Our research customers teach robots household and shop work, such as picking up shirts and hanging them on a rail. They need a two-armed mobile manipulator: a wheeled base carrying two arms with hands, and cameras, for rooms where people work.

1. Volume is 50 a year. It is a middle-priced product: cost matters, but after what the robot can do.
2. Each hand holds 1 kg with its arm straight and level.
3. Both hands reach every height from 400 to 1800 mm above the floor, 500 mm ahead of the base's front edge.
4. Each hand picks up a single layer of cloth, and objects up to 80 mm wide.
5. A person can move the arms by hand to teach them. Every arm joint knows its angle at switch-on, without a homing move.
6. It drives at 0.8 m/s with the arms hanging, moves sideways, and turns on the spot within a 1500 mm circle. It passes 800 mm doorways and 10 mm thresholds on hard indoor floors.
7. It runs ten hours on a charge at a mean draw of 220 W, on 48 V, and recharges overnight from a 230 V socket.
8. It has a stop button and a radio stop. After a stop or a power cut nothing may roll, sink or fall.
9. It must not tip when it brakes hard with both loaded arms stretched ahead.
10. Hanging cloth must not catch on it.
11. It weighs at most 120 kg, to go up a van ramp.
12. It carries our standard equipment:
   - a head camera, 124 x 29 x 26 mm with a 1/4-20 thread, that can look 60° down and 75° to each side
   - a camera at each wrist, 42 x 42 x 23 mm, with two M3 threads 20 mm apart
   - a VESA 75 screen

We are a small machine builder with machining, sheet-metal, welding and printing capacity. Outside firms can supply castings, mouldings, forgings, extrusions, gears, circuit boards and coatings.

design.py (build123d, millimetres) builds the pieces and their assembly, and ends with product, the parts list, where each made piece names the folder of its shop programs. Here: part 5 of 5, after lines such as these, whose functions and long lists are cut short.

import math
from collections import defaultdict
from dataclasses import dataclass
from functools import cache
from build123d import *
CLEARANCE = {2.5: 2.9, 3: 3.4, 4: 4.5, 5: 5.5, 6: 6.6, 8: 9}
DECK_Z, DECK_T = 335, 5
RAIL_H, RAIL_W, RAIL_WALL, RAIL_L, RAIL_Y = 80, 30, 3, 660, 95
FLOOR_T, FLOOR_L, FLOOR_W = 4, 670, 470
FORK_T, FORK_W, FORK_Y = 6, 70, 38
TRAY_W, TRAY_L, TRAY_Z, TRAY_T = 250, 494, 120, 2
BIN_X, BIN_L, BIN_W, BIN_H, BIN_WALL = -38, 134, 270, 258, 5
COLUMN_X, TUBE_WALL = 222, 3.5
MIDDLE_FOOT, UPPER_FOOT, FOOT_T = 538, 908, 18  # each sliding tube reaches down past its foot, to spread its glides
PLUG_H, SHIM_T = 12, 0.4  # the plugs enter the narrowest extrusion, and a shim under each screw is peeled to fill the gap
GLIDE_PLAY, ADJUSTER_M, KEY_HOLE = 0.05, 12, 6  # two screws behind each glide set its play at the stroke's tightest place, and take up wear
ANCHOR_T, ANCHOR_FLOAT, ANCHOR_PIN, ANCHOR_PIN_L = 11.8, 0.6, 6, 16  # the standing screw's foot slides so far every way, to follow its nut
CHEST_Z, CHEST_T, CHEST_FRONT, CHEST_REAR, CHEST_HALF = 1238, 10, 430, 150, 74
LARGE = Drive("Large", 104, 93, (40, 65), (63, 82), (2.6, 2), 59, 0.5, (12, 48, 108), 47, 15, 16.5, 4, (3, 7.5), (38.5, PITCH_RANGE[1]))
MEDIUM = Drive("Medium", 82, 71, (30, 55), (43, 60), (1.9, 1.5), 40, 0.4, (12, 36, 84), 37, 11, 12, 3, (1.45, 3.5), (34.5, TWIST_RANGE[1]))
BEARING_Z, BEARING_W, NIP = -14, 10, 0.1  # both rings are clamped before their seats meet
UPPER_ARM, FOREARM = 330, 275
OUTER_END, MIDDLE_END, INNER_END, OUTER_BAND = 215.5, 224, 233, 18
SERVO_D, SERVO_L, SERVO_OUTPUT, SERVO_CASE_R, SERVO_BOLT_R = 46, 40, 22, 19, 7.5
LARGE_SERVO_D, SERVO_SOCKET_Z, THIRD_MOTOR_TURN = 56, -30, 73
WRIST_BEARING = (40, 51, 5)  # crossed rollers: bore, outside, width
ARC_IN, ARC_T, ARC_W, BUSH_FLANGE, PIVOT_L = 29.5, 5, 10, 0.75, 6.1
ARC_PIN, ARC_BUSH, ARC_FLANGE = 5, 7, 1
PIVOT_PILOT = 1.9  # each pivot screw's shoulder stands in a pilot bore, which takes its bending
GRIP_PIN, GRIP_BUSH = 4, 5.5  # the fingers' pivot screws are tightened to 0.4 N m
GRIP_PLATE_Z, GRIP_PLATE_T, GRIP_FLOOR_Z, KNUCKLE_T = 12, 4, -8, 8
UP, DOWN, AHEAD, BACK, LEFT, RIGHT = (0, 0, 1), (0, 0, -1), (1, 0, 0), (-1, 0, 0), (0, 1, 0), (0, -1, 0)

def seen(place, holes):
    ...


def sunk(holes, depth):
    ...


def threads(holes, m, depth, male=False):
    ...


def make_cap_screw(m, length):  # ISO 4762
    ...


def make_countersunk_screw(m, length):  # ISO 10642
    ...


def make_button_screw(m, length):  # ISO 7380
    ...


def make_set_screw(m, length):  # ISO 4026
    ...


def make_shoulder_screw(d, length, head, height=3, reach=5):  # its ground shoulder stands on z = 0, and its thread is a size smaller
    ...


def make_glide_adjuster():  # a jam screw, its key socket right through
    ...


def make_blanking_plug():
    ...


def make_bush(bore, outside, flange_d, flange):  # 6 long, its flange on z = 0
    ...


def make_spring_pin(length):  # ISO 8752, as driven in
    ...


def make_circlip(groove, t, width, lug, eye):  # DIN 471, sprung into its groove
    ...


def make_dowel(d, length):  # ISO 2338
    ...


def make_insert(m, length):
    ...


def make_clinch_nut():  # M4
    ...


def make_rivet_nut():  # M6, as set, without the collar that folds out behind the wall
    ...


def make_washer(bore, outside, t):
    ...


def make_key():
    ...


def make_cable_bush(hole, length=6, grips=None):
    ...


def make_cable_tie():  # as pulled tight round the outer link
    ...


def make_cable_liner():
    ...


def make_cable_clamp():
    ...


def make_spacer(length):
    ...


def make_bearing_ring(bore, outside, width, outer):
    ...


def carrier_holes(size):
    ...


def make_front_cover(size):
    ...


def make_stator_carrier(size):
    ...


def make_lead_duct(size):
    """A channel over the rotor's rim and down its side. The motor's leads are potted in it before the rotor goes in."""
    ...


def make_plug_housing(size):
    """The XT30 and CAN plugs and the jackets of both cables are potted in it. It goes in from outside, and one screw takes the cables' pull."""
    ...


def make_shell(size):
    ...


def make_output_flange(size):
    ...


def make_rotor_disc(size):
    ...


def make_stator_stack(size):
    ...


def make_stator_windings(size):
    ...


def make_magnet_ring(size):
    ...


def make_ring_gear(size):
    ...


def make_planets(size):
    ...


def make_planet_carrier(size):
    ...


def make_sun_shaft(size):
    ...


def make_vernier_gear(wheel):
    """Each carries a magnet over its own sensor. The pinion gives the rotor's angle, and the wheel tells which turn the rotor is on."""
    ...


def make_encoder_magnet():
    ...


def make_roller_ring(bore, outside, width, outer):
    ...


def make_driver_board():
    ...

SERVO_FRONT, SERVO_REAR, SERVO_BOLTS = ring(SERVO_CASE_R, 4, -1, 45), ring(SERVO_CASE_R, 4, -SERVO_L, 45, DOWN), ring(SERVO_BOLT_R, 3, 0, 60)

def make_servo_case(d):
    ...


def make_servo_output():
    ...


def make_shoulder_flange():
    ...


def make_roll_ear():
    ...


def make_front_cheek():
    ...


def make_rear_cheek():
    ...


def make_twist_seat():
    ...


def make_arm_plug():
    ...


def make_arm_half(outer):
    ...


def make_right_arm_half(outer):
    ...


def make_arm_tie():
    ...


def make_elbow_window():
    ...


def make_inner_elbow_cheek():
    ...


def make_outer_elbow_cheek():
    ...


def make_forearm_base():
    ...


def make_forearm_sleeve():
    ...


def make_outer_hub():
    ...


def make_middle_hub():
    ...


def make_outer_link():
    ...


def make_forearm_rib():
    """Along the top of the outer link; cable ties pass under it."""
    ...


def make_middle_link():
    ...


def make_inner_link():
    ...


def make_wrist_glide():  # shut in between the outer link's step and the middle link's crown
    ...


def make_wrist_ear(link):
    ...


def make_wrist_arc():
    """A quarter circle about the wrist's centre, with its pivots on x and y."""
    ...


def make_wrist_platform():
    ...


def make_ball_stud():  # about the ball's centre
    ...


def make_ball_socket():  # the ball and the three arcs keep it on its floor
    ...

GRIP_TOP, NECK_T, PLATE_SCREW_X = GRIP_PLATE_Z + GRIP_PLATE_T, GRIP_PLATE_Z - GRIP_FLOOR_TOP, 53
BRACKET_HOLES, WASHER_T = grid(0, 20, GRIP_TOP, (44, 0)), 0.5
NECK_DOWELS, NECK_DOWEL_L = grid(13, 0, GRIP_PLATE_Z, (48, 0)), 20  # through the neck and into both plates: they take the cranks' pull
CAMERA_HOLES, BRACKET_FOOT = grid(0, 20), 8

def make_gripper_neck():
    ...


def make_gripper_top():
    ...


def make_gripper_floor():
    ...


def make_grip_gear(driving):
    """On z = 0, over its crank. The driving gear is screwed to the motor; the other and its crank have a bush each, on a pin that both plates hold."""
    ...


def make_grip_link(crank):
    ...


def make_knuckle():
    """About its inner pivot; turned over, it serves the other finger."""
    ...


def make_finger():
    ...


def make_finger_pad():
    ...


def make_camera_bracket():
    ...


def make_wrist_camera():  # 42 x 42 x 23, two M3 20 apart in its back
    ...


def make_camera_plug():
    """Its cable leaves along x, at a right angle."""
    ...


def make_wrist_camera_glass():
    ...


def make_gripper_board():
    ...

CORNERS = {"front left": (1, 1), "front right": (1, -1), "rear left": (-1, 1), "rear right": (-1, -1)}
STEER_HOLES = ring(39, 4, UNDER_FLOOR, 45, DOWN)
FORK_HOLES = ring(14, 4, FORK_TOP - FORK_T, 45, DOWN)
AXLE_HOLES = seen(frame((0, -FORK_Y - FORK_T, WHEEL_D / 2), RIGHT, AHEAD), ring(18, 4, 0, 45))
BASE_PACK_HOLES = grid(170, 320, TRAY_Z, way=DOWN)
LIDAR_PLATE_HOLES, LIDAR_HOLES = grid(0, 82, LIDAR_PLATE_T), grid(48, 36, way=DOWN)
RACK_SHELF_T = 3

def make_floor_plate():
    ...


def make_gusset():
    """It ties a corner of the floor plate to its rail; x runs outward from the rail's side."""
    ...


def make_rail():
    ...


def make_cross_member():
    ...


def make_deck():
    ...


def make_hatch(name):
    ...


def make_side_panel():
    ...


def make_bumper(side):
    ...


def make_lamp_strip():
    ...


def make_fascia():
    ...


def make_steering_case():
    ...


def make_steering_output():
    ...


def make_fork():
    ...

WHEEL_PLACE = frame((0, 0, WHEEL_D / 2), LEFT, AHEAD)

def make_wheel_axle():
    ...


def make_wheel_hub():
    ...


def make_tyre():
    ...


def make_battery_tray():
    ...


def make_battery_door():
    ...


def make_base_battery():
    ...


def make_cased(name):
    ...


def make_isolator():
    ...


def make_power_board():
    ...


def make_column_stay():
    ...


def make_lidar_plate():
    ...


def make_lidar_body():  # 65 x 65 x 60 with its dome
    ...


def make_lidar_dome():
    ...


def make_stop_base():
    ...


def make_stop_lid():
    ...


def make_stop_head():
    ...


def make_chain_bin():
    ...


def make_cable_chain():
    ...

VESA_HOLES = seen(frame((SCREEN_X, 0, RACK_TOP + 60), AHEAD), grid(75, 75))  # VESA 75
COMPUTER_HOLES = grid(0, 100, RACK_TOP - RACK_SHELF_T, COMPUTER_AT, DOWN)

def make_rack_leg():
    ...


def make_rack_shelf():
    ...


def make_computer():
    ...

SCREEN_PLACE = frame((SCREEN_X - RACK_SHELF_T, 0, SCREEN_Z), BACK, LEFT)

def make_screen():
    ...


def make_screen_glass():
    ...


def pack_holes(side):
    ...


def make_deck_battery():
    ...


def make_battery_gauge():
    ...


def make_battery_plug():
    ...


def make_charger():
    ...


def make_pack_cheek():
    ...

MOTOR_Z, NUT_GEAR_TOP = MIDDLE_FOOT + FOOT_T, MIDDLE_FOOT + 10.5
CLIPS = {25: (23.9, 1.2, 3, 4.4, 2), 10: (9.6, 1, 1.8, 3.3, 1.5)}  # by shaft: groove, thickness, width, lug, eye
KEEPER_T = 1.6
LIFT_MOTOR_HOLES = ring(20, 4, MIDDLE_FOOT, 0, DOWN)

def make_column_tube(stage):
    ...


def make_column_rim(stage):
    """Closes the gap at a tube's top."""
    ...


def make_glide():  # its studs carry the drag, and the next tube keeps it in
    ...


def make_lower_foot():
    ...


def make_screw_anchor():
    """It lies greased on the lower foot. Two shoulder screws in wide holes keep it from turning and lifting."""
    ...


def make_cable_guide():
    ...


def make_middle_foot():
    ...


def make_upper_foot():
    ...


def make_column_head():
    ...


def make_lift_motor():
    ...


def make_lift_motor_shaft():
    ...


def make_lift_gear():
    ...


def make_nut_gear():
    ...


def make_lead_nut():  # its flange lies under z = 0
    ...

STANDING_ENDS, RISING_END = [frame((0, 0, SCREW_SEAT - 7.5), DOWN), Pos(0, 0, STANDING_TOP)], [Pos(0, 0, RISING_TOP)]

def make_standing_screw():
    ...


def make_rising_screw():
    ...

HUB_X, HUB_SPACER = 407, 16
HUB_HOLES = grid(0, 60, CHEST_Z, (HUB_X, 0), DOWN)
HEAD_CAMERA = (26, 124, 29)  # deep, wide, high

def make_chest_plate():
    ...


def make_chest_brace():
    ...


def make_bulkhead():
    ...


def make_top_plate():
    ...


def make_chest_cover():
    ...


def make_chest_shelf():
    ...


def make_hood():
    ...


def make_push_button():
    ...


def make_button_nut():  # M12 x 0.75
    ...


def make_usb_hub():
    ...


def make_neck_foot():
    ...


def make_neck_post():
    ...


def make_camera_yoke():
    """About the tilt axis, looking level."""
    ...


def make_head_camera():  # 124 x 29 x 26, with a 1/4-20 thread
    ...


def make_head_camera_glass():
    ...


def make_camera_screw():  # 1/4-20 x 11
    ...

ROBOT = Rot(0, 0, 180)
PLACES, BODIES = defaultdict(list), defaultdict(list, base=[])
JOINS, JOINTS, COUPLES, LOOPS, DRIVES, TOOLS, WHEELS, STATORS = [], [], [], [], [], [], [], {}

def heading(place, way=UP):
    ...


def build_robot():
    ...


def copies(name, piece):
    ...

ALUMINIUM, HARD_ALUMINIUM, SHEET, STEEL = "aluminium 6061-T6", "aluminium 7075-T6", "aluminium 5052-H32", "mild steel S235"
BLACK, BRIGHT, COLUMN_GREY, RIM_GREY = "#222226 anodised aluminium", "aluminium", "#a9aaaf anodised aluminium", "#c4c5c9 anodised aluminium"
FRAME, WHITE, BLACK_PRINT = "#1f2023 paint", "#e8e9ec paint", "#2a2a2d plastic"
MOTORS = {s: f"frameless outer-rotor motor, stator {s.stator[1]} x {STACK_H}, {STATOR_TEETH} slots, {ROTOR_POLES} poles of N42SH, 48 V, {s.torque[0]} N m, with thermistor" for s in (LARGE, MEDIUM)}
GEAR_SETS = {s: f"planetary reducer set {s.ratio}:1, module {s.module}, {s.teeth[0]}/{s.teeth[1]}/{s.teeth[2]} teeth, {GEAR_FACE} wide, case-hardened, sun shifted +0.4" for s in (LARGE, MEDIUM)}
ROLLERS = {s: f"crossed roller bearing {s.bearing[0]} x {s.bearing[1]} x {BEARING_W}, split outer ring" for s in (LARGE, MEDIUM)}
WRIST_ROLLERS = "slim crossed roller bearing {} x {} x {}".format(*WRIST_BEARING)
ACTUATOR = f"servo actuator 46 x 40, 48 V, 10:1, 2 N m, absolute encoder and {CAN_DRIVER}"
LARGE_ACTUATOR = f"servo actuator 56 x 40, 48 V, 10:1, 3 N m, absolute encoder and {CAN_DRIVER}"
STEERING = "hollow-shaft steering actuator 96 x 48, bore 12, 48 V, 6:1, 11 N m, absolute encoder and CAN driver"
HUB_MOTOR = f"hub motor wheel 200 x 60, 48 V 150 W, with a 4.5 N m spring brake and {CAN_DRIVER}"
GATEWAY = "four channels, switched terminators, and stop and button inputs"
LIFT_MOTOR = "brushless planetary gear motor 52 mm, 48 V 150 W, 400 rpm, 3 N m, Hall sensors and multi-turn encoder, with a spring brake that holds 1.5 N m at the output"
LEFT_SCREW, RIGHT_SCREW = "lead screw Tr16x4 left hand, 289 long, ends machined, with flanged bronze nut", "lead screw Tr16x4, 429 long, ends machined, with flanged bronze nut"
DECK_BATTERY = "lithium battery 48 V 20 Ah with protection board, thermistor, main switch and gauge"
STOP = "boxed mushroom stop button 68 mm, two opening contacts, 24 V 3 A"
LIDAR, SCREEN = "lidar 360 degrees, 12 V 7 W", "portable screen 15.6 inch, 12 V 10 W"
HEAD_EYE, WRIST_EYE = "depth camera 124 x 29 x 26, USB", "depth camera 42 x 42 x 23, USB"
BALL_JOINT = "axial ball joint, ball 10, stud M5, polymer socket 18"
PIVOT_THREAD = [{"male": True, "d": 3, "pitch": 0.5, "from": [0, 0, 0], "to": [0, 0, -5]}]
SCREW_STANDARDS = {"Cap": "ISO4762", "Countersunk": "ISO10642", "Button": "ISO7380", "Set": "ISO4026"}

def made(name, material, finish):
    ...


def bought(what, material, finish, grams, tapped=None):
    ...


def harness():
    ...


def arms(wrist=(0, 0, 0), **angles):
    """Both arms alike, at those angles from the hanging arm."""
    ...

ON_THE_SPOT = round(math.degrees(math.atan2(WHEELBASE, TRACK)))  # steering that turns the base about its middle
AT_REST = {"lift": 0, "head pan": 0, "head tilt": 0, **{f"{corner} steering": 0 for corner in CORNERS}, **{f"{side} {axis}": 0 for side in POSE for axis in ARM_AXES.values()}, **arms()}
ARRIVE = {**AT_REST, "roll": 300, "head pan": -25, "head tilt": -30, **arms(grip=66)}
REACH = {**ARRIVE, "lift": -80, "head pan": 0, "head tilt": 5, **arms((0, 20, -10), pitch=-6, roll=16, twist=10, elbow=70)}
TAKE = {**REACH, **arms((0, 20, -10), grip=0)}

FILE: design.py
RAISE = {**TAKE, "lift": 0, "head tilt": -35, **arms((35, 0, 0), pitch=-39, roll=32, twist=5, elbow=90)}
SPREAD = {**RAISE, "head pan": 15, **arms((-35, -15, 15), pitch=-28, roll=43, twist=20, elbow=93)}
LET_GO = {**SPREAD, **arms((-35, -15, 15), grip=66), **{f"{corner} steering": -ON_THE_SPOT * x * y for corner, (x, y) in CORNERS.items()}}
SHOW = [{"move": move, "seconds": seconds} for move, seconds in ((ARRIVE, 1.1), (REACH, 1.3), (TAKE, 0.5), (RAISE, 1.2), (SPREAD, 0.8), (LET_GO, 0.5), (AT_REST, 1.1))]


if __name__ == "__main__":
    order = build_robot()
    assembly = Compound(children=[
        *copies("Floor plate", make_floor_plate()),  # Floor plate
        *copies("Rail", make_rail()),  # Rail
        *copies("Cross member", make_cross_member()),  # Cross member
        *copies("Gusset", make_gusset()),  # Gusset
        *copies("Front hatch", make_hatch("Front hatch")),  # Front hatch
        *copies("Rear hatch", make_hatch("Rear hatch")),  # Rear hatch
        *copies("Deck", make_deck()),  # Deck
        *copies("Side panel", make_side_panel()),  # Side panel
        *copies("Left bumper", make_bumper(1)),  # Left bumper
        *copies("Right bumper", make_bumper(-1)),  # Right bumper
        *copies("Fascia", make_fascia()),  # Fascia
        *copies("Lamp strip", make_lamp_strip()),  # Lamp strip
        *copies("Steering case", make_steering_case()),  # Steering case
        *copies("Steering output", make_steering_output()),  # Steering output
        *copies("Fork", make_fork()),  # Fork
        *copies("Wheel axle", make_wheel_axle()),  # Wheel axle
        *copies("Wheel hub", make_wheel_hub()),  # Wheel hub
        *copies("Tyre", make_tyre()),  # Tyre
        *copies("Battery tray", make_battery_tray()),  # Battery tray
        *copies("Battery door", make_battery_door()),  # Battery door
        *copies("Base battery", make_base_battery()),  # Base battery
        *copies("Contactor", make_cased("Contactor")),  # Contactor
        *copies("Main fuse", make_cased("Main fuse")),  # Main fuse
        *copies("Safety relay", make_cased("Safety relay")),  # Safety relay
        *copies("Computer supply", make_cased("Computer supply")),  # Computer supply
        *copies("Stop receiver", make_cased("Stop receiver")),  # Stop receiver
        *copies("Network switch", make_cased("Network switch")),  # Network switch
        *copies("Lift controller", make_cased("Lift controller")),  # Lift controller
        *copies("Chest supply", make_cased("Chest supply")),  # Chest supply
        *copies("Brake clamp", make_cased("Brake clamp")),  # Brake clamp
        *copies("Chest gateway", make_cased("Chest gateway")),  # Chest gateway
        *copies("Isolator", make_isolator()),  # Isolator
        *copies("Power board", make_power_board()),  # Power board
        *copies("Column stay", make_column_stay()),  # Column stay
        *copies("Lidar plate", make_lidar_plate()),  # Lidar plate
        *copies("Lidar body", make_lidar_body()),  # Lidar body
        *copies("Lidar dome", make_lidar_dome()),  # Lidar dome
        *copies("Stop box", make_stop_base()),  # Stop box
        *copies("Stop lid", make_stop_lid()),  # Stop lid
        *copies("Stop head", make_stop_head()),  # Stop head
        *copies("Rack leg", make_rack_leg()),  # Rack leg
        *copies("Rack shelf", make_rack_shelf()),  # Rack shelf
        *copies("Screen", make_screen()),  # Screen
        *copies("Screen glass", make_screen_glass()),  # Screen glass
        *copies("Computer", make_computer()),  # Computer
        *copies("Charger", make_charger()),  # Charger
        *copies("Deck battery", make_deck_battery()),  # Deck battery
        *copies("Battery gauge", make_battery_gauge()),  # Battery gauge
        *copies("Battery plug", make_battery_plug()),  # Battery plug
        *copies("Pack cheek", make_pack_cheek()),  # Pack cheek
        *copies("Chain bin", make_chain_bin()),  # Chain bin
        *copies("Cable chain", make_cable_chain()),  # Cable chain
        *copies("Lower tube", make_column_tube("lower")),  # Lower tube
        *copies("Middle tube", make_column_tube("middle")),  # Middle tube
        *copies("Upper tube", make_column_tube("upper")),  # Upper tube
        *copies("Lower rim", make_column_rim("lower")),  # Lower rim
        *copies("Middle rim", make_column_rim("middle")),  # Middle rim
        *copies("Lower foot", make_lower_foot()),  # Lower foot
        *copies("Screw anchor", make_screw_anchor()),  # Screw anchor
        *copies("Cable guide", make_cable_guide()),  # Cable guide
        *copies("Middle foot", make_middle_foot()),  # Middle foot
        *copies("Upper foot", make_upper_foot()),  # Upper foot
        *copies("Column head", make_column_head()),  # Column head
        *copies("Glide", make_glide()),  # Glide
        *copies("Lift motor", make_lift_motor()),  # Lift motor
        *copies("Lift motor shaft", make_lift_motor_shaft()),  # Lift motor shaft
        *copies("Lift gear", make_lift_gear()),  # Lift gear
        *copies("Nut gear", make_nut_gear()),  # Nut gear
        *copies("Standing screw", make_standing_screw()),  # Standing screw
        *copies("Lower nut", make_lead_nut()),  # Lower nut
        *copies("Rising screw", make_rising_screw()),  # Rising screw
        *copies("Upper nut", make_lead_nut()),  # Upper nut
        *copies("Chest plate", make_chest_plate()),  # Chest plate
        *copies("Chest brace", make_chest_brace()),  # Chest brace
        *copies("Bulkhead", make_bulkhead()),  # Bulkhead
        *copies("Top plate", make_top_plate()),  # Top plate

        *copies("Chest shelf", make_chest_shelf()),  # Chest shelf
        *copies("Chest cover", make_chest_cover()),  # Chest cover
        *copies("Hood", make_hood()),  # Hood
        *copies("Push button", make_push_button()),  # Push button
        *copies("Button nut", make_button_nut()),  # Button nut
        *copies("USB hub", make_usb_hub()),  # USB hub
        *copies("Neck foot", make_neck_foot()),  # Neck foot
        *copies("Neck post", make_neck_post()),  # Neck post
        *copies("Camera yoke", make_camera_yoke()),  # Camera yoke
        *copies("Head camera", make_head_camera()),  # Head camera
        *copies("Head camera glass", make_head_camera_glass()),  # Head camera glass
        *copies("Camera screw", make_camera_screw()),  # Camera screw
        *copies("Large front cover", make_front_cover(LARGE)),  # Large front cover
        *copies("Large stator carrier", make_stator_carrier(LARGE)),  # Large stator carrier
        *copies("Large shell", make_shell(LARGE)),  # Large shell
        *copies("Large output flange", make_output_flange(LARGE)),  # Large output flange
        *copies("Large rotor disc", make_rotor_disc(LARGE)),  # Large rotor disc
        *copies("Large lead duct", make_lead_duct(LARGE)),  # Large lead duct
        *copies("Large plug housing", make_plug_housing(LARGE)),  # Large plug housing
        *copies("Large stator stack", make_stator_stack(LARGE)),  # Large stator stack
        *copies("Large stator windings", make_stator_windings(LARGE)),  # Large stator windings
        *copies("Large magnet ring", make_magnet_ring(LARGE)),  # Large magnet ring
        *copies("Large ring gear", make_ring_gear(LARGE)),  # Large ring gear
        *copies("Large planet carrier", make_planet_carrier(LARGE)),  # Large planet carrier
        *copies("Large planets", make_planets(LARGE)),  # Large planets
        *copies("Large sun shaft", make_sun_shaft(LARGE)),  # Large sun shaft
        *copies("Large roller bearing outer ring", make_roller_ring(*LARGE.bearing, BEARING_W, True)),  # Large roller bearing outer ring
        *copies("Large roller bearing inner ring", make_roller_ring(*LARGE.bearing, BEARING_W, False)),  # Large roller bearing inner ring
        *copies("Medium front cover", make_front_cover(MEDIUM)),  # Medium front cover
        *copies("Medium stator carrier", make_stator_carrier(MEDIUM)),  # Medium stator carrier
        *copies("Medium shell", make_shell(MEDIUM)),  # Medium shell
        *copies("Medium output flange", make_output_flange(MEDIUM)),  # Medium output flange
        *copies("Medium rotor disc", make_rotor_disc(MEDIUM)),  # Medium rotor disc
        *copies("Medium lead duct", make_lead_duct(MEDIUM)),  # Medium lead duct
        *copies("Medium plug housing", make_plug_housing(MEDIUM)),  # Medium plug housing
        *copies("Medium stator stack", make_stator_stack(MEDIUM)),  # Medium stator stack
        *copies("Medium stator windings", make_stator_windings(MEDIUM)),  # Medium stator windings
        *copies("Medium magnet ring", make_magnet_ring(MEDIUM)),  # Medium magnet ring
        *copies("Medium ring gear", make_ring_gear(MEDIUM)),  # Medium ring gear
        *copies("Medium planet carrier", make_planet_carrier(MEDIUM)),  # Medium planet carrier
        *copies("Medium planets", make_planets(MEDIUM)),  # Medium planets
        *copies("Medium sun shaft", make_sun_shaft(MEDIUM)),  # Medium sun shaft
        *copies("Medium roller bearing outer ring", make_roller_ring(*MEDIUM.bearing, BEARING_W, True)),  # Medium roller bearing outer ring
        *copies("Medium roller bearing inner ring", make_roller_ring(*MEDIUM.bearing, BEARING_W, False)),  # Medium roller bearing inner ring
        *copies("Vernier pinion", make_vernier_gear(False)),  # Vernier pinion
        *copies("Vernier wheel", make_vernier_gear(True)),  # Vernier wheel
        *copies("Encoder magnet", make_encoder_magnet()),  # Encoder magnet
        *copies("Driver board", make_driver_board()),  # Driver board
        *copies("Shoulder flange", make_shoulder_flange()),  # Shoulder flange
        *copies("Roll ear", make_roll_ear()),  # Roll ear
        *copies("Front cheek", make_front_cheek()),  # Front cheek
        *copies("Rear cheek", make_rear_cheek()),  # Rear cheek
        *copies("Twist seat", make_twist_seat()),  # Twist seat
        *copies("Arm plug", make_arm_plug()),  # Arm plug
        *copies("Left outer arm half", make_arm_half(True)),  # Left outer arm half
        *copies("Left inner arm half", make_arm_half(False)),  # Left inner arm half
        *copies("Right outer arm half", make_right_arm_half(True)),  # Right outer arm half
        *copies("Right inner arm half", make_right_arm_half(False)),  # Right inner arm half
        *copies("Arm tie", make_arm_tie()),  # Arm tie
        *copies("Elbow window", make_elbow_window()),  # Elbow window
        *copies("Inner elbow cheek", make_inner_elbow_cheek()),  # Inner elbow cheek
        *copies("Outer elbow cheek", make_outer_elbow_cheek()),  # Outer elbow cheek
        *copies("Forearm base", make_forearm_base()),  # Forearm base
        *copies("Forearm sleeve", make_forearm_sleeve()),  # Forearm sleeve
        *copies("Outer hub", make_outer_hub()),  # Outer hub
        *copies("Middle hub", make_middle_hub()),  # Middle hub
        *copies("Outer link", make_outer_link()),  # Outer link
        *copies("Forearm rib", make_forearm_rib()),  # Forearm rib
        *copies("Middle link", make_middle_link()),  # Middle link
        *copies("Inner link", make_inner_link()),  # Inner link
        *copies("Wrist glide", make_wrist_glide()),  # Wrist glide
        *copies("Outer ear", make_wrist_ear("Outer")),  # Outer ear
        *copies("Middle ear", make_wrist_ear("Middle")),  # Middle ear
        *copies("Inner ear", make_wrist_ear("Inner")),  # Inner ear
        *copies("Wrist arc", make_wrist_arc()),  # Wrist arc
        *copies("Wrist platform", make_wrist_platform()),  # Wrist platform
        *copies("Ball stud", make_ball_stud()),  # Ball stud
        *copies("Ball socket", make_ball_socket()),  # Ball socket
        *copies("Large actuator case", make_servo_case(LARGE_SERVO_D)),  # Large actuator case
        *copies("Large actuator output", make_servo_output()),  # Large actuator output
        *copies("Actuator case", make_servo_case(SERVO_D)),  # Actuator case
        *copies("Actuator output", make_servo_output()),  # Actuator output
        *copies("Gripper neck", make_gripper_neck()),  # Gripper neck
        *copies("Gripper top", make_gripper_top()),  # Gripper top
        *copies("Gripper floor", make_gripper_floor()),  # Gripper floor
        *copies("Knuckle", make_knuckle()),  # Knuckle
        *copies("Driving gear", make_grip_gear(True)),  # Driving gear
        *copies("Driven gear", make_grip_gear(False)),  # Driven gear
        *copies("Crank link", make_grip_link(True)),  # Crank link
        *copies("Idler link", make_grip_link(False)),  # Idler link
        *copies("Finger", make_finger()),  # Finger
        *copies("Finger pad", make_finger_pad()),  # Finger pad
        *copies("Camera bracket", make_camera_bracket()),  # Camera bracket
        *copies("Gripper board", make_gripper_board()),  # Gripper board
        *copies("Wrist camera", make_wrist_camera()),  # Wrist camera
        *copies("Wrist camera glass", make_wrist_camera_glass()),  # Wrist camera glass
        *copies("Camera plug", make_camera_plug()),  # Camera plug
        *copies("Bearing 684 outer ring", make_bearing_ring(4, 9, 4, True)),  # Bearing 684 outer ring
        *copies("Bearing 684 inner ring", make_bearing_ring(4, 9, 4, False)),  # Bearing 684 inner ring
        *copies("Bearing 688 outer ring", make_bearing_ring(8, 16, 5, True)),  # Bearing 688 outer ring
        *copies("Bearing 688 inner ring", make_bearing_ring(8, 16, 5, False)),  # Bearing 688 inner ring
        *copies("Bearing 6803 outer ring", make_bearing_ring(17, 26, 5, True)),  # Bearing 6803 outer ring
        *copies("Bearing 6803 inner ring", make_bearing_ring(17, 26, 5, False)),  # Bearing 6803 inner ring
        *copies("Bearing 6805 outer ring", make_bearing_ring(25, 37, 7, True)),  # Bearing 6805 outer ring
        *copies("Bearing 6805 inner ring", make_bearing_ring(25, 37, 7, False)),  # Bearing 6805 inner ring
        *copies("Bearing 6000 outer ring", make_bearing_ring(10, 26, 8, True)),  # Bearing 6000 outer ring
        *copies("Bearing 6000 inner ring", make_bearing_ring(10, 26, 8, False)),  # Bearing 6000 inner ring
        *copies("Elbow bearing outer ring", make_bearing_ring(50, 65, 7, True)),  # Elbow bearing outer ring
        *copies("Elbow bearing inner ring", make_bearing_ring(50, 65, 7, False)),  # Elbow bearing inner ring
        *copies("Wrist bearing outer ring", make_roller_ring(*WRIST_BEARING, True)),  # Wrist bearing outer ring
        *copies("Wrist bearing inner ring", make_roller_ring(*WRIST_BEARING, False)),  # Wrist bearing inner ring
        *copies("Flanged bush", make_bush(GRIP_PIN + 0.04, GRIP_BUSH, 9.5, BUSH_FLANGE)),  # Flanged bush
        *copies("Arc bush", make_bush(ARC_PIN + 0.01, ARC_BUSH, 10, ARC_FLANGE)),  # Arc bush
        *copies("Shoulder screw 5x8", make_shoulder_screw(ARC_PIN, PIVOT_L + PIVOT_PILOT, 8)),  # Shoulder screw 5x8
        *copies("Spring pin 2.5x8", make_spring_pin(8)),  # Spring pin 2.5x8
        *copies("Spring pin 2.5x14", make_spring_pin(14)),  # Spring pin 2.5x14
        *copies("Shoulder screw 4x8", make_shoulder_screw(GRIP_PIN, PIVOT_L + PIVOT_PILOT, 7)),  # Shoulder screw 4x8
        *copies("Shoulder screw 6x16", make_shoulder_screw(ANCHOR_PIN, ANCHOR_PIN_L, 10, 4.5, 9.5)),  # Shoulder screw 6x16
        *copies("Glide adjuster", make_glide_adjuster()),  # Glide adjuster
        *copies("Blanking plug", make_blanking_plug()),  # Blanking plug
        *copies("Peel shim", make_washer(CLEARANCE[4], 11, SHIM_T)),  # Peel shim
        *copies("Washer M3", make_washer(3.2, 7, WASHER_T)),  # Washer M3
        *copies("Spacer 3", make_spacer(3)),  # Spacer 3
        *copies("Spacer 8", make_spacer(8)),  # Spacer 8
        *copies("Spacer 16", make_spacer(16)),  # Spacer 16
        *copies("Cable sleeve 20", make_cable_bush(20, BIN_WALL + DECK_T)),  # Cable sleeve 20
        *copies("Cable sleeve 25", make_cable_bush(25, RAIL_W)),  # Cable sleeve 25
        *copies("Cable liner", make_cable_liner()),  # Cable liner
        *copies("Cable clamp", make_cable_clamp()),  # Cable clamp
        *copies("Cable tie", make_cable_tie()),  # Cable tie
        *copies("Strain relief", make_cable_bush(12, grips=5)),  # Strain relief
        *copies("Clinch nut M4", make_clinch_nut()),  # Clinch nut M4
        *copies("Rivet nut M6", make_rivet_nut()),  # Rivet nut M6
        *copies("Stop washer", make_washer(6.4, 18, 1.6)),  # Stop washer
        *copies("Keeper washer", make_washer(4.3, 12, KEEPER_T)),  # Keeper washer
        *copies("Circlip 25", make_circlip(*CLIPS[25])),  # Circlip 25
        *copies("Circlip 10", make_circlip(*CLIPS[10])),  # Circlip 10
        *copies("Rotor key", make_key()),  # Rotor key
        *copies("Cable bush 12", make_cable_bush(12)),  # Cable bush 12
        *copies("Cable bush 16", make_cable_bush(16)),  # Cable bush 16
        *copies("Cable bush 18", make_cable_bush(18)),  # Cable bush 18
        *copies("Cable bush 20", make_cable_bush(20)),  # Cable bush 20
        *copies("Cable bush 44", make_cable_bush(44)),  # Cable bush 44
        *copies("Dowel 3x10", make_dowel(3, 10)),  # Dowel 3x10
        *copies("Dowel 3x20", make_dowel(3, NECK_DOWEL_L)),  # Dowel 3x20
        *copies("Dowel 4x10", make_dowel(4, 10)),  # Dowel 4x10
        *copies("Dowel 4x24", make_dowel(GRIP_PIN, GRIP_TOP - GRIP_FLOOR_Z)),  # Dowel 4x24
        *copies("Insert M3x4", make_insert(3, 4)),  # Insert M3x4
        *copies("Insert M4x6", make_insert(4, 6)),  # Insert M4x6
        *copies("Button screw M3x16", make_button_screw(3, 16)),  # Button screw M3x16
        *copies("Button screw M4x6", make_button_screw(4, 6)),  # Button screw M4x6
        *copies("Button screw M4x8", make_button_screw(4, 8)),  # Button screw M4x8
        *copies("Button screw M4x10", make_button_screw(4, 10)),  # Button screw M4x10
        *copies("Button screw M5x10", make_button_screw(5, 10)),  # Button screw M5x10
        *copies("Button screw M5x12", make_button_screw(5, 12)),  # Button screw M5x12
        *copies("Cap screw M2.5x8", make_cap_screw(2.5, 8)),  # Cap screw M2.5x8
        *copies("Cap screw M3x6", make_cap_screw(3, 6)),  # Cap screw M3x6
        *copies("Cap screw M3x8", make_cap_screw(3, 8)),  # Cap screw M3x8
        *copies("Cap screw M3x10", make_cap_screw(3, 10)),  # Cap screw M3x10
        *copies("Cap screw M3x12", make_cap_screw(3, 12)),  # Cap screw M3x12
        *copies("Cap screw M3x14", make_cap_screw(3, 14)),  # Cap screw M3x14
        *copies("Cap screw M3x16", make_cap_screw(3, 16)),  # Cap screw M3x16
        *copies("Cap screw M3x20", make_cap_screw(3, 20)),  # Cap screw M3x20
        *copies("Cap screw M3x30", make_cap_screw(3, 30)),  # Cap screw M3x30
        *copies("Cap screw M4x8", make_cap_screw(4, 8)),  # Cap screw M4x8
        *copies("Cap screw M4x12", make_cap_screw(4, 12)),  # Cap screw M4x12
        *copies("Cap screw M4x20", make_cap_screw(4, 20)),  # Cap screw M4x20
        *copies("Cap screw M5x10", make_cap_screw(5, 10)),  # Cap screw M5x10
        *copies("Cap screw M5x12", make_cap_screw(5, 12)),  # Cap screw M5x12
        *copies("Cap screw M6x12", make_cap_screw(6, 12)),  # Cap screw M6x12
        *copies("Cap screw M6x16", make_cap_screw(6, 16)),  # Cap screw M6x16
        *copies("Cap screw M8x20", make_cap_screw(8, 20)),  # Cap screw M8x20
        *copies("Countersunk screw M3x8", make_countersunk_screw(3, 8)),  # Countersunk screw M3x8
        *copies("Countersunk screw M3x10", make_countersunk_screw(3, 10)),  # Countersunk screw M3x10
        *copies("Countersunk screw M3x12", make_countersunk_screw(3, 12)),  # Countersunk screw M3x12
        *copies("Countersunk screw M3x14", make_countersunk_screw(3, 14)),  # Countersunk screw M3x14
        *copies("Countersunk screw M3x20", make_countersunk_screw(3, 20)),  # Countersunk screw M3x20
        *copies("Countersunk screw M4x8", make_countersunk_screw(4, 8)),  # Countersunk screw M4x8
        *copies("Countersunk screw M4x10", make_countersunk_screw(4, 10)),  # Countersunk screw M4x10
        *copies("Countersunk screw M4x12", make_countersunk_screw(4, 12)),  # Countersunk screw M4x12
        *copies("Countersunk screw M4x14", make_countersunk_screw(4, 14)),  # Countersunk screw M4x14
        *copies("Countersunk screw M4x20", make_countersunk_screw(4, 20)),  # Countersunk screw M4x20
        *copies("Countersunk screw M5x14", make_countersunk_screw(5, 14)),  # Countersunk screw M5x14
        *copies("Countersunk screw M5x16", make_countersunk_screw(5, 16)),  # Countersunk screw M5x16
        *copies("Countersunk screw M6x16", make_countersunk_screw(6, 16)),  # Countersunk screw M6x16
        *copies("Countersunk screw M6x20", make_countersunk_screw(6, 20)),  # Countersunk screw M6x20
        *copies("Set screw M3x4", make_set_screw(3, 4)),  # Set screw M3x4
        *copies("Set screw M4x6", make_set_screw(4, 6)),  # Set screw M4x6
        *copies("Set screw M5x8", make_set_screw(5, 8)),  # Set screw M5x8
    ])

    product = {
        "name": "Two-arm wheeled research robot",
        "yearly": 50,
        "pieces": {
            "Floor plate": made("Floor plate", STEEL, FRAME),
            "Rail": made("Rail", STEEL, FRAME),
            "Cross member": made("Cross member", STEEL, FRAME),
            "Gusset": made("Gusset", STEEL, FRAME),
            "Front hatch": made("Front hatch", SHEET, "#3f434c paint"),
            "Rear hatch": made("Rear hatch", SHEET, "#3f434c paint"),
            "Deck": made("Deck", SHEET, "#3f434c paint"),
            "Side panel": made("Side panel", SHEET, WHITE),
            "Left bumper": made("Left bumper", "PA12", WHITE),
            "Right bumper": made("Right bumper", "PA12", WHITE),
            "Fascia": made("Fascia", "acrylic", "#2a2f3a plastic"),
            "Lamp strip": bought("LED lamp strip 100 x 36, 12 V 2 W", "polycarbonate", "#f8fbff plastic", 18),
            "Steering case": bought(STEERING, "aluminium, steel and copper", BLACK, 580, threads(sunk(STEER_HOLES, FLOOR_T), 5, 10)),
            "Steering output": bought(STEERING, "steel", "steel", 120, threads(sunk(FORK_HOLES, FORK_T), 6, 12)),
            "Fork": made("Fork", "structural steel S355", FRAME),
            "Wheel axle": bought(HUB_MOTOR, "steel and copper", "steel", 1400, threads(sunk(seen(WHEEL_PLACE.inverse(), AXLE_HOLES), FORK_T), 6, 12)),
            "Wheel hub": bought(HUB_MOTOR, "aluminium with magnets", "#55585e paint", 900),
            "Tyre": bought(HUB_MOTOR, "polyurethane", "#38393b rubber", 750),
            "Battery tray": made("Battery tray", SHEET, "#505157 paint"),
            "Battery door": made("Battery door", SHEET, "#606167 paint"),
            "Base battery": bought("lithium battery 48 V 30 Ah with protection board and thermistor", "cells in an aluminium case", "#20242c paint", 10500, threads(sunk(BASE_PACK_HOLES, TRAY_T), 5, 10)),
            "Contactor": bought("DC contactor 48 V 100 A with precharge, 12 V coil", "electronics in a case", "black plastic", 280),
            "Main fuse": bought("battery combiner: two 58 V 30 A fuses, ideal diodes, a 40 A outlet fuse, a charge port to both packs and a fused 7.5 A tap", "electronics in a case", "black plastic", 120),
            "Safety relay": bought("two-channel safety relay 12 V, two instant contacts and two delayed by 1 s", "electronics in a case", "yellow plastic", 190),
            "Computer supply": bought("DC converter 48 V to 19 V and 12 V, 200 W", "electronics in a case", "aluminium", 300),
            "Stop receiver": bought("wireless emergency stop receiver 12 V", "electronics in a case", "white plastic", 110),
            "Network switch": bought(f"Ethernet switch and CAN gateway with {GATEWAY}, 12 V", "electronics in a case", "white plastic", 180),
            "Lift controller": bought("brushless motor controller 48 V 10 A with brake output, CAN with terminator", "electronics in a case", "#77797c plastic", 150),
            "Chest supply": bought("DC converter 48 V to 12 V, 120 W", "electronics in a case", "aluminium", 260),
            "Brake clamp": bought("braking clamp 57 V, 250 W for 2 s", "electronics in a case", "aluminium", 90),
            "Chest gateway": bought(f"Ethernet to CAN gateway with {GATEWAY}, 12 V", "electronics in a case", "black plastic", 70),
            "Isolator": bought("two-circuit battery isolator switch, 48 V 100 A, panel mount 72 x 72", "PA6 and copper", "black plastic", 228),
            "Power board": made("Power board", "FR4", "green"),
            "Column stay": made("Column stay", SHEET, BLACK),
            "Lidar plate": made("Lidar plate", SHEET, BRIGHT),
            "Lidar body": bought(LIDAR, "aluminium", "#9aa0aa paint", 220, threads(LIDAR_HOLES, 3, 6)),
            "Lidar dome": bought(LIDAR, "glass", "#1d2a26 plastic", 45),
            "Stop box": bought(STOP, "ABS", "black plastic", 71),
            "Stop lid": bought(STOP, "ABS", "#f2b10e plastic", 54),
            "Stop head": bought(STOP, "PA6", "#c8322f plastic", 14),
            "Rack leg": made("Rack leg", SHEET, FRAME),
            "Rack shelf": made("Rack shelf", SHEET, FRAME),
            "Screen": bought(SCREEN, "aluminium", "#202023 paint", 520, threads(sunk(seen(SCREEN_PLACE.inverse(), VESA_HOLES), RACK_SHELF_T), 4, 7)),
            "Screen glass": bought(SCREEN, "glass", "#0c0e14 plastic", 200),
            "Computer": bought("mini computer 19 V 120 W", "steel case", "#3b3d40 paint", 1200, threads(sunk(COMPUTER_HOLES, RACK_SHELF_T), 4, 8)),
            "Charger": bought("battery charger 230 V to 48 V 15 A, with fused and earthed IEC inlet", "electronics in an aluminium case", "#26272b paint", 2400, threads(pack_holes(1), 4, 8)),
            "Deck battery": bought(DECK_BATTERY, "cells in an aluminium case", "#26272b paint", 7400, threads(pack_holes(-1), 4, 8)),
            "Battery gauge": bought(DECK_BATTERY, "glass", "#2f6fd0 plastic", 30),
            "Battery plug": bought(DECK_BATTERY, "polycarbonate", "#a3202a plastic", 90),
            "Pack cheek": made("Pack cheek", SHEET, "#4a4b4f paint"),
            "Chain bin": made("Chain bin", "PETG", "#e6e6e4 plastic"),
            "Cable chain": bought("zig-zag cable chain 25 x 46, bend radius 55 and reverse bend radius 55, 25 links with end brackets", "PA6", "#232325 plastic", 620),
            "Lower tube": made("Lower tube", "aluminium 6063-T6", COLUMN_GREY),
            "Middle tube": made("Middle tube", "aluminium 6063-T6", COLUMN_GREY),
            "Upper tube": made("Upper tube", "aluminium 6063-T6", COLUMN_GREY),
            "Lower rim": made("Lower rim", SHEET, RIM_GREY),
            "Middle rim": made("Middle rim", SHEET, RIM_GREY),
            "Lower foot": made("Lower foot", ALUMINIUM, BRIGHT),
            "Screw anchor": made("Screw anchor", "steel C45", "blackened steel"),
            "Cable guide": made("Cable guide", "aluminium 6063-T6", BRIGHT),
            "Middle foot": made("Middle foot", ALUMINIUM, BRIGHT),
            "Upper foot": made("Upper foot", ALUMINIUM, BRIGHT),
            "Column head": made("Column head", ALUMINIUM, BLACK),
            "Glide": made("Glide", "acetal (POM)", "white plastic"),
            "Lift motor": bought(LIFT_MOTOR, "steel and copper", "black paint", 1250, threads(sunk(LIFT_MOTOR_HOLES, MOTOR_Z - MIDDLE_FOOT), 4, 10)),
            "Lift motor shaft": bought(LIFT_MOTOR, "steel", "steel", 40),
            "Lift gear": made("Lift gear", "steel C45", "blackened steel"),
            "Nut gear": made("Nut gear", "steel C45", "blackened steel"),
            "Standing screw": bought(LEFT_SCREW, "steel", "steel", 357, threads(STANDING_ENDS, 6, 16)),
            "Lower nut": bought(LEFT_SCREW, "bronze", "bronze", 40),
            "Rising screw": bought(RIGHT_SCREW, "steel", "steel", 510, threads(RISING_END, 6, 16)),
            "Upper nut": bought(RIGHT_SCREW, "bronze", "bronze", 40),
            "Chest plate": made("Chest plate", ALUMINIUM, BLACK),
            "Chest brace": made("Chest brace", SHEET, BLACK),
            "Bulkhead": made("Bulkhead", ALUMINIUM, BLACK),
            "Top plate": made("Top plate", ALUMINIUM, BLACK),
            "Chest shelf": made("Chest shelf", SHEET, BLACK),
            "Chest cover": made("Chest cover", "PA12", BLACK_PRINT),
            "Hood": made("Hood", "PA12", "#3a3a3e plastic"),
            "Push button": bought("push button M12, red, 12 V 1 A", "PA6", "#8e1f35 plastic", 5, [{"male": True, "d": 12, "pitch": 0.75, "from": [0, 0, 0], "to": [0, 0, -14]}]),
            "Button nut": bought("panel nut M12 x 0.75", "brass", "nickel", 1, [{"male": False, "d": 12, "pitch": 0.75, "from": [0, 0, 0], "to": [0, 0, -2.5]}]),
            "USB hub": bought("three-port USB 3 hub with a 12 V inlet", "aluminium case", "aluminium", 90, threads(sunk(HUB_HOLES, CHEST_T + HUB_SPACER), 3, 7)),
            "Neck foot": made("Neck foot", ALUMINIUM, BLACK),
            "Neck post": made("Neck post", ALUMINIUM, BLACK),
            "Camera yoke": made("Camera yoke", "PA12", BLACK_PRINT),
            "Head camera": bought(HEAD_EYE, "aluminium", "#e4e5e8 paint", 105, [{"male": False, "d": 6.35, "pitch": 1.27, "from": [0, 0, HEAD_CAMERA[2] / 2], "to": [0, 0, HEAD_CAMERA[2] / 2 - 8]}]),
            "Head camera glass": bought(HEAD_EYE, "glass", "#0c0e14 plastic", 10),
            "Camera screw": bought("camera screw 1/4-20 x 11", "steel", "blackened steel", 6, [{"male": True, "d": 6.35, "pitch": 1.27, "from": [0, 0, 0], "to": [0, 0, -11]}]),
            "Large front cover": made("Large front cover", ALUMINIUM, BLACK),
            "Large stator carrier": made("Large stator carrier", ALUMINIUM, BLACK),
            "Large shell": made("Large shell", ALUMINIUM, BLACK),
            "Large output flange": made("Large output flange", HARD_ALUMINIUM, BRIGHT),
            "Large rotor disc": made("Large rotor disc", HARD_ALUMINIUM, BRIGHT),
            "Large lead duct": made("Large lead duct", "PA12", BLACK_PRINT),
            "Large plug housing": made("Large plug housing", "PA12", BLACK_PRINT),
            "Large stator stack": bought(MOTORS[LARGE], "laminated silicon steel M270-35A", "steel", 177),
            "Large stator windings": bought(MOTORS[LARGE], "copper", "copper", 153),
            "Large magnet ring": bought(MOTORS[LARGE], "steel ring with neodymium magnets", "nickel", 130),
            "Large ring gear": bought(GEAR_SETS[LARGE], "hardened steel", "blackened steel", 50),
            "Large planet carrier": bought(GEAR_SETS[LARGE], "steel", "steel", 95, threads(sunk(carrier_holes(LARGE), -BEARING_Z), LARGE.m, 10)),
            "Large planets": bought(GEAR_SETS[LARGE], "hardened steel", "ground steel", 135),
            "Large sun shaft": bought(GEAR_SETS[LARGE], "hardened steel", "ground steel", 14),
            "Large roller bearing outer ring": bought(ROLLERS[LARGE], "bearing steel", "ground steel", 93),
            "Large roller bearing inner ring": bought(ROLLERS[LARGE], "bearing steel", "ground steel", 67),
            "Medium front cover": made("Medium front cover", ALUMINIUM, BLACK),
            "Medium stator carrier": made("Medium stator carrier", ALUMINIUM, BLACK),
            "Medium shell": made("Medium shell", ALUMINIUM, BLACK),
            "Medium output flange": made("Medium output flange", HARD_ALUMINIUM, BRIGHT),
            "Medium rotor disc": made("Medium rotor disc", HARD_ALUMINIUM, BRIGHT),
            "Medium lead duct": made("Medium lead duct", "PA12", BLACK_PRINT),
            "Medium plug housing": made("Medium plug housing", "PA12", BLACK_PRINT),
            "Medium stator stack": bought(MOTORS[MEDIUM], "laminated silicon steel M270-35A", "steel", 115),
            "Medium stator windings": bought(MOTORS[MEDIUM], "copper", "copper", 95),
            "Medium magnet ring": bought(MOTORS[MEDIUM], "steel ring with neodymium magnets", "nickel", 85),
            "Medium ring gear": bought(GEAR_SETS[MEDIUM], "hardened steel", "blackened steel", 35),
            "Medium planet carrier": bought(GEAR_SETS[MEDIUM], "steel", "steel", 54, threads(sunk(carrier_holes(MEDIUM), -BEARING_Z), MEDIUM.m, 10)),
            "Medium planets": bought(GEAR_SETS[MEDIUM], "hardened steel", "ground steel", 49),
            "Medium sun shaft": bought(GEAR_SETS[MEDIUM], "hardened steel", "ground steel", 12),
            "Medium roller bearing outer ring": bought(ROLLERS[MEDIUM], "bearing steel", "ground steel", 70),
            "Medium roller bearing inner ring": bought(ROLLERS[MEDIUM], "bearing steel", "ground steel", 50),
            "Vernier pinion": made("Vernier pinion", "brass C360", "brass"),
            "Vernier wheel": made("Vernier wheel", "brass C360", "brass"),
            "Encoder magnet": {"bought": "MAGNET 6x2.5"},
            "Driver board": made("Driver board", "FR4", "green"),
            "Shoulder flange": made("Shoulder flange", ALUMINIUM, BLACK),
            "Roll ear": made("Roll ear", ALUMINIUM, BLACK),
            "Front cheek": made("Front cheek", ALUMINIUM, BLACK),
            "Rear cheek": made("Rear cheek", ALUMINIUM, BLACK),
            "Twist seat": made("Twist seat", ALUMINIUM, BLACK),
            "Arm plug": made("Arm plug", ALUMINIUM, BLACK),
            "Left outer arm half": made("Left outer arm half", ALUMINIUM, BLACK),
            "Left inner arm half": made("Left inner arm half", ALUMINIUM, BLACK),
            "Right outer arm half": made("Right outer arm half", ALUMINIUM, BLACK),
            "Right inner arm half": made("Right inner arm half", ALUMINIUM, BLACK),
            "Arm tie": made("Arm tie", ALUMINIUM, BLACK),
            "Elbow window": made("Elbow window", "acrylic", "#2b3036 plastic"),
            "Inner elbow cheek": made("Inner elbow cheek", ALUMINIUM, BLACK),
            "Outer elbow cheek": made("Outer elbow cheek", ALUMINIUM, BLACK),
            "Forearm base": made("Forearm base", ALUMINIUM, BLACK),
            "Forearm sleeve": made("Forearm sleeve", ALUMINIUM, BLACK),
            "Outer hub": made("Outer hub", HARD_ALUMINIUM, BLACK),
            "Middle hub": made("Middle hub", HARD_ALUMINIUM, BLACK),
            "Outer link": made("Outer link", HARD_ALUMINIUM, BLACK),
            "Forearm rib": made("Forearm rib", "PA12", BLACK_PRINT),
            "Middle link": made("Middle link", HARD_ALUMINIUM, BLACK),
            "Inner link": made("Inner link", HARD_ALUMINIUM, BLACK),
            "Wrist glide": made("Wrist glide", "acetal (POM)", "black plastic"),
            "Outer ear": made("Outer ear", HARD_ALUMINIUM, BLACK),
            "Middle ear": made("Middle ear", HARD_ALUMINIUM, BLACK),
            "Inner ear": made("Inner ear", HARD_ALUMINIUM, BLACK),
            "Wrist arc": made("Wrist arc", "stainless steel 304", "stainless steel"),
            "Wrist platform": made("Wrist platform", HARD_ALUMINIUM, BLACK),
            "Ball stud": bought(BALL_JOINT, "steel", "steel", 9, [{"male": True, "d": 5, "pitch": 0.8, "from": [0, 0, INNER_END - FOREARM], "to": [0, 0, INNER_END - FOREARM - 8]}]),
            "Ball socket": bought(BALL_JOINT, "acetal", "black plastic", 3),
            "Large actuator case": bought(LARGE_ACTUATOR, "aluminium, steel and copper", BLACK, 270, threads(SERVO_FRONT + SERVO_REAR, 3, 7)),
            "Large actuator output": bought(LARGE_ACTUATOR, "steel", "steel", 25, threads(SERVO_BOLTS, 3, 8)),
            "Actuator case": bought(ACTUATOR, "aluminium, steel and copper", BLACK, 185, threads(SERVO_FRONT + SERVO_REAR, 3, 7)),
            "Actuator output": bought(ACTUATOR, "steel", "steel", 25, threads(SERVO_BOLTS, 3, 8)),
            "Gripper neck": made("Gripper neck", ALUMINIUM, BLACK),
            "Gripper top": made("Gripper top", ALUMINIUM, BLACK),
            "Gripper floor": made("Gripper floor", HARD_ALUMINIUM, BLACK),
            "Knuckle": made("Knuckle", HARD_ALUMINIUM, BLACK),
            "Driving gear": made("Driving gear", "steel C45", "blackened steel"),
            "Driven gear": made("Driven gear", "steel C45", "blackened steel"),
            "Crank link": made("Crank link", HARD_ALUMINIUM, BLACK),
            "Idler link": made("Idler link", HARD_ALUMINIUM, BLACK),
            "Finger": made("Finger", "PA12", BLACK_PRINT),
            "Finger pad": made("Finger pad", "rubber", "#c9cacc rubber"),
            "Camera bracket": made("Camera bracket", "PA12", BLACK_PRINT),
            "Gripper board": made("Gripper board", "FR4", "#1a2150"),
            "Wrist camera": bought(WRIST_EYE, "aluminium", "#d4d4d8 paint", 55, threads(CAMERA_HOLES, 3, 6)),
            "Wrist camera glass": bought(WRIST_EYE, "glass", "#0c0e14 plastic", 5),
            "Camera plug": bought("angled USB 3 plug, moulded on its cable", "PVC", "black plastic", 4),
            "Bearing 684 outer ring": {"bought": "BEARING 684"},
            "Bearing 684 inner ring": {"bought": "BEARING 684"},
            "Bearing 688 outer ring": {"bought": "BEARING 688"},
            "Bearing 688 inner ring": {"bought": "BEARING 688"},
            "Bearing 6803 outer ring": {"bought": "BEARING 6803"},
            "Bearing 6803 inner ring": {"bought": "BEARING 6803"},
            "Bearing 6805 outer ring": {"bought": "BEARING 6805"},
            "Bearing 6805 inner ring": {"bought": "BEARING 6805"},
            "Bearing 6000 outer ring": {"bought": "BEARING 6000"},
            "Bearing 6000 inner ring": {"bought": "BEARING 6000"},
            "Elbow bearing outer ring": bought("thin section ball bearing 6810, 50 x 65 x 7", "bearing steel", "ground steel", 30),
            "Elbow bearing inner ring": bought("thin section ball bearing 6810, 50 x 65 x 7", "bearing steel", "ground steel", 21),
            "Wrist bearing outer ring": bought(WRIST_ROLLERS, "bearing steel", "ground steel", 14),
            "Wrist bearing inner ring": bought(WRIST_ROLLERS, "bearing steel", "ground steel", 11),
            "Flanged bush": bought("polymer flange bearing, bore 4, outside 5.5, 6 long", "bearing plastic", "dark grey plastic", 0.2),
            "Arc bush": bought("steel-backed PTFE flange bearing, bore 5, outside 7, 6 long", "steel with a PTFE lining", "tin", 1.1),
            "Shoulder screw 5x8": bought("short-thread pivot screw, ground shoulder 5 x 8, M4 x 5", "alloy steel", "steel", 2.8, [{**PIVOT_THREAD[0], "d": 4, "pitch": 0.7}]),
            "Spring pin 2.5x8": bought("slotted spring pin ISO 8752 2.5 x 8, heavy duty", "spring steel", "blackened spring steel", 0.19),
            "Spring pin 2.5x14": bought("slotted spring pin ISO 8752 2.5 x 14, heavy duty", "spring steel", "blackened spring steel", 0.33),
            "Shoulder screw 4x8": bought("short-thread pivot screw, ground shoulder 4 x 8, M3 x 5", "alloy steel", "steel", 1.9, PIVOT_THREAD),
            "Shoulder screw 6x16": bought("shoulder screw ISO 7379, shoulder 6 x 16, M5", "alloy steel", "steel", 7.5, threads([Pos(0, 0, 0)], 5, 9.5, male=True)),
            "Glide adjuster": bought("hollow socket jam screw M12 x 1, 3.5 long, with a nylon locking patch", "zinc steel", "zinc steel", 2.7, threads([Pos(0, 0, 0)], ADJUSTER_M, TUBE_WALL, male=True)),
            "Blanking plug": bought("flush rubber blanking plug for a 6 mm hole", "rubber EPDM", "#a9aaaf rubber", 0.1),
            "Peel shim": bought("laminated shim washer M4, 11 across, in 0.05 leaves, as peeled to 0.4", "aluminium", "aluminium", 0.1),
            "Washer M3": {"bought": "ISO7089 M3"},
            "Spacer 3": bought("aluminium spacer 3.2 x 6 x 3", "aluminium", "aluminium", 0.2),
            "Spacer 8": bought("aluminium spacer 3.2 x 6 x 8", "aluminium", "aluminium", 0.4),
            "Spacer 16": bought("aluminium spacer 3.2 x 6 x 16", "aluminium", "aluminium", 0.9),
            "Cable sleeve 20": bought("push-in cable bush for a 20 mm hole, 10 long", "PA6", "black plastic", 0.8),
            "Cable sleeve 25": bought("push-in cable bush for a 25 mm hole, 30 long", "PA6", "black plastic", 3.0),
            "Cable liner": bought("rubber sleeve grommet for a 10 mm hole, bore 8, 3 long", "rubber", "black rubber", 0.1),
            "Cable clamp": bought("twin cable clamp for 4 to 4.5 mm cables, M3", "PA6", "black plastic", 1.2),
            "Cable tie": bought("nylon cable tie, 3.6 wide", "PA6", "black plastic", 1.1),
            "Strain relief": bought("push-in strain relief bush for a 12 mm hole and a 5 mm cable", "PA6", "black plastic", 0.9),
            "Clinch nut M4": {"bought": "CLINCH M4"},
            "Rivet nut M6": bought("countersunk steel rivet nut M6, as set in a 3 mm wall", "zinc steel", "zinc steel", 3.4, threads([Pos(0, 0, -4.7)], 6, 6.5)),
            "Stop washer": bought("large or penny washer ISO7093 M6, 18 x 1.6, zinc steel", "zinc steel", "zinc steel", 2.8),
            "Keeper washer": bought("thick washer DIN7349 M4, 12 x 1.6, zinc steel", "zinc steel", "zinc steel", 1.2),
            "Circlip 25": bought("shaft circlip DIN 471 25 x 1.2, groove 23.9 x 1.3", "spring steel", "blackened spring steel", 1.9),
            "Circlip 10": bought("shaft circlip DIN 471 10 x 1, groove 9.6 x 1.1", "spring steel", "blackened spring steel", 0.4),
            "Rotor key": bought("parallel key DIN6885 A 2 x 2 x 6, steel C45", "steel C45", "bright steel", 0.17),
            "Cable bush 12": bought("push-in cable bush for a 12 mm hole", "PA6", "black plastic", 0.7),
            "Cable bush 16": bought("push-in cable bush for a 16 mm hole", "PA6", "black plastic", 1.0),
            "Cable bush 18": bought("push-in cable bush for a 18 mm hole", "PA6", "black plastic", 1.1),
            "Cable bush 20": bought("push-in cable bush for a 20 mm hole", "PA6", "black plastic", 1.2),
            "Cable bush 44": bought("push-in cable bush for a 44 mm hole", "PA6", "black plastic", 2.6),
            "Dowel 3x10": {"bought": "ISO2338 3x10"},
            "Dowel 3x20": {"bought": "ISO2338 3x20"},
            "Dowel 4x10": {"bought": "ISO2338 4x10"},
            "Dowel 4x24": {"bought": "ISO2338 4x24"},
            "Insert M3x4": {"bought": "INSERT M3x4"},
            "Insert M4x6": {"bought": "INSERT M4x6"},

            **{name: {"bought": f"{SCREW_STANDARDS[name.split()[0]]} {name.split()[-1]}", "finish": "blackened steel"} for name in PLACES if " screw M" in name},
        },
        "bodies": BODIES,
        "joins": JOINS,
        "joints": JOINTS,
        "loops": LOOPS,
        "couples": COUPLES,
        "drives": DRIVES,
        "tools": TOOLS,
        "rolls": {"along": heading(ROBOT, AHEAD), "wheels": WHEELS},
        "slings": [["Cable chain-1", "base", "chest"]],  # its links bend both ways, so it lays itself in the bin in three folds; drawn as one piece
        # A cable carries both poles and, to a drive, the CAN pair. Both batteries pass the isolator, which makes the whole robot dead, and then their 30 A fuses
        #   and ideal diodes (2 x 4 mm2). The charger feeds both through the combiner's charge port.
        # 48 V 40 A (fused, 2 x 6 mm2), through the contactor to the base power board: each corner's steering actuator and from it the hub motor with its brake
        #   (10 A fuse, 1.5 mm2), the lift controller with its motor, encoder and brake (7 A), and the clamp that burns off braking power (5 A).
        # 48 V 30 A (fused, 2 x 4 mm2), on through the chain to the chest power board: each arm's four driver boards (10 A, 1 mm2) and from them its three wrist
        #   actuators (0.75 mm2), each gripper with its board (5 A, 0.5 mm2), the head's two actuators (7 A, 0.5 mm2), and the chest supply (10 A).
        #   Each driver board feeds its motor's three phases (20 A peak, 1 mm2 in PTFE).
        # 19 V 7 A and 12 V 5 A, computer supply, ahead of the contactor on a 7.5 A tap: computer, screen, switch, lidar, lamps, safety relay, stop receiver, the
        #   chest gateway, and by a standby core beside the CAN pair the logic of the eight driver boards (0.21 A, through their step-down converters).
        # 12 V 10 A, chest supply: USB hub and the three cameras.
        # Encoders and thermistors are read by their own drivers, and these by the two gateways. Each CAN bus is a line with a terminator at both ends: in the chest
        #   one for each arm, from the third wrist actuator to the gripper board, and one for the head (1 Mbit/s); in the base one for the left wheels, one for each
        #   right wheel, and one for the lift (500 kbit/s).
        # The stop button and the radio stop open the safety relay. Its instant contacts tell both gateways, which halt every drive without the computer; a second
        #   later it drops the contactor. The spring brakes of the wheels and the lift come on.
        # The arms are back-drivable and have no friction brakes. A driver board shorts its motor's phases whenever it is off, and its comparators do so without the
        #   controller when the motor supply leaves 34 to 60 V or the gate supply falls under 9.4 V; an outstretched loaded arm then sinks at about 1.2 m/s.
        # Each board reads two magnets, on the rotor and on a wheel that turns 23/33 as fast. Over a joint's range no two turns of the rotor leave the wheel closer
        #   than 32 degrees, so the joint knows its angle on waking, wherever it came to rest.
        "cables": harness(),
        "order": order,
        "show": SHOW,
        "spec": {"grams": 93000, "volts": 48, "watts": 220, "run_hours": 10},
    }
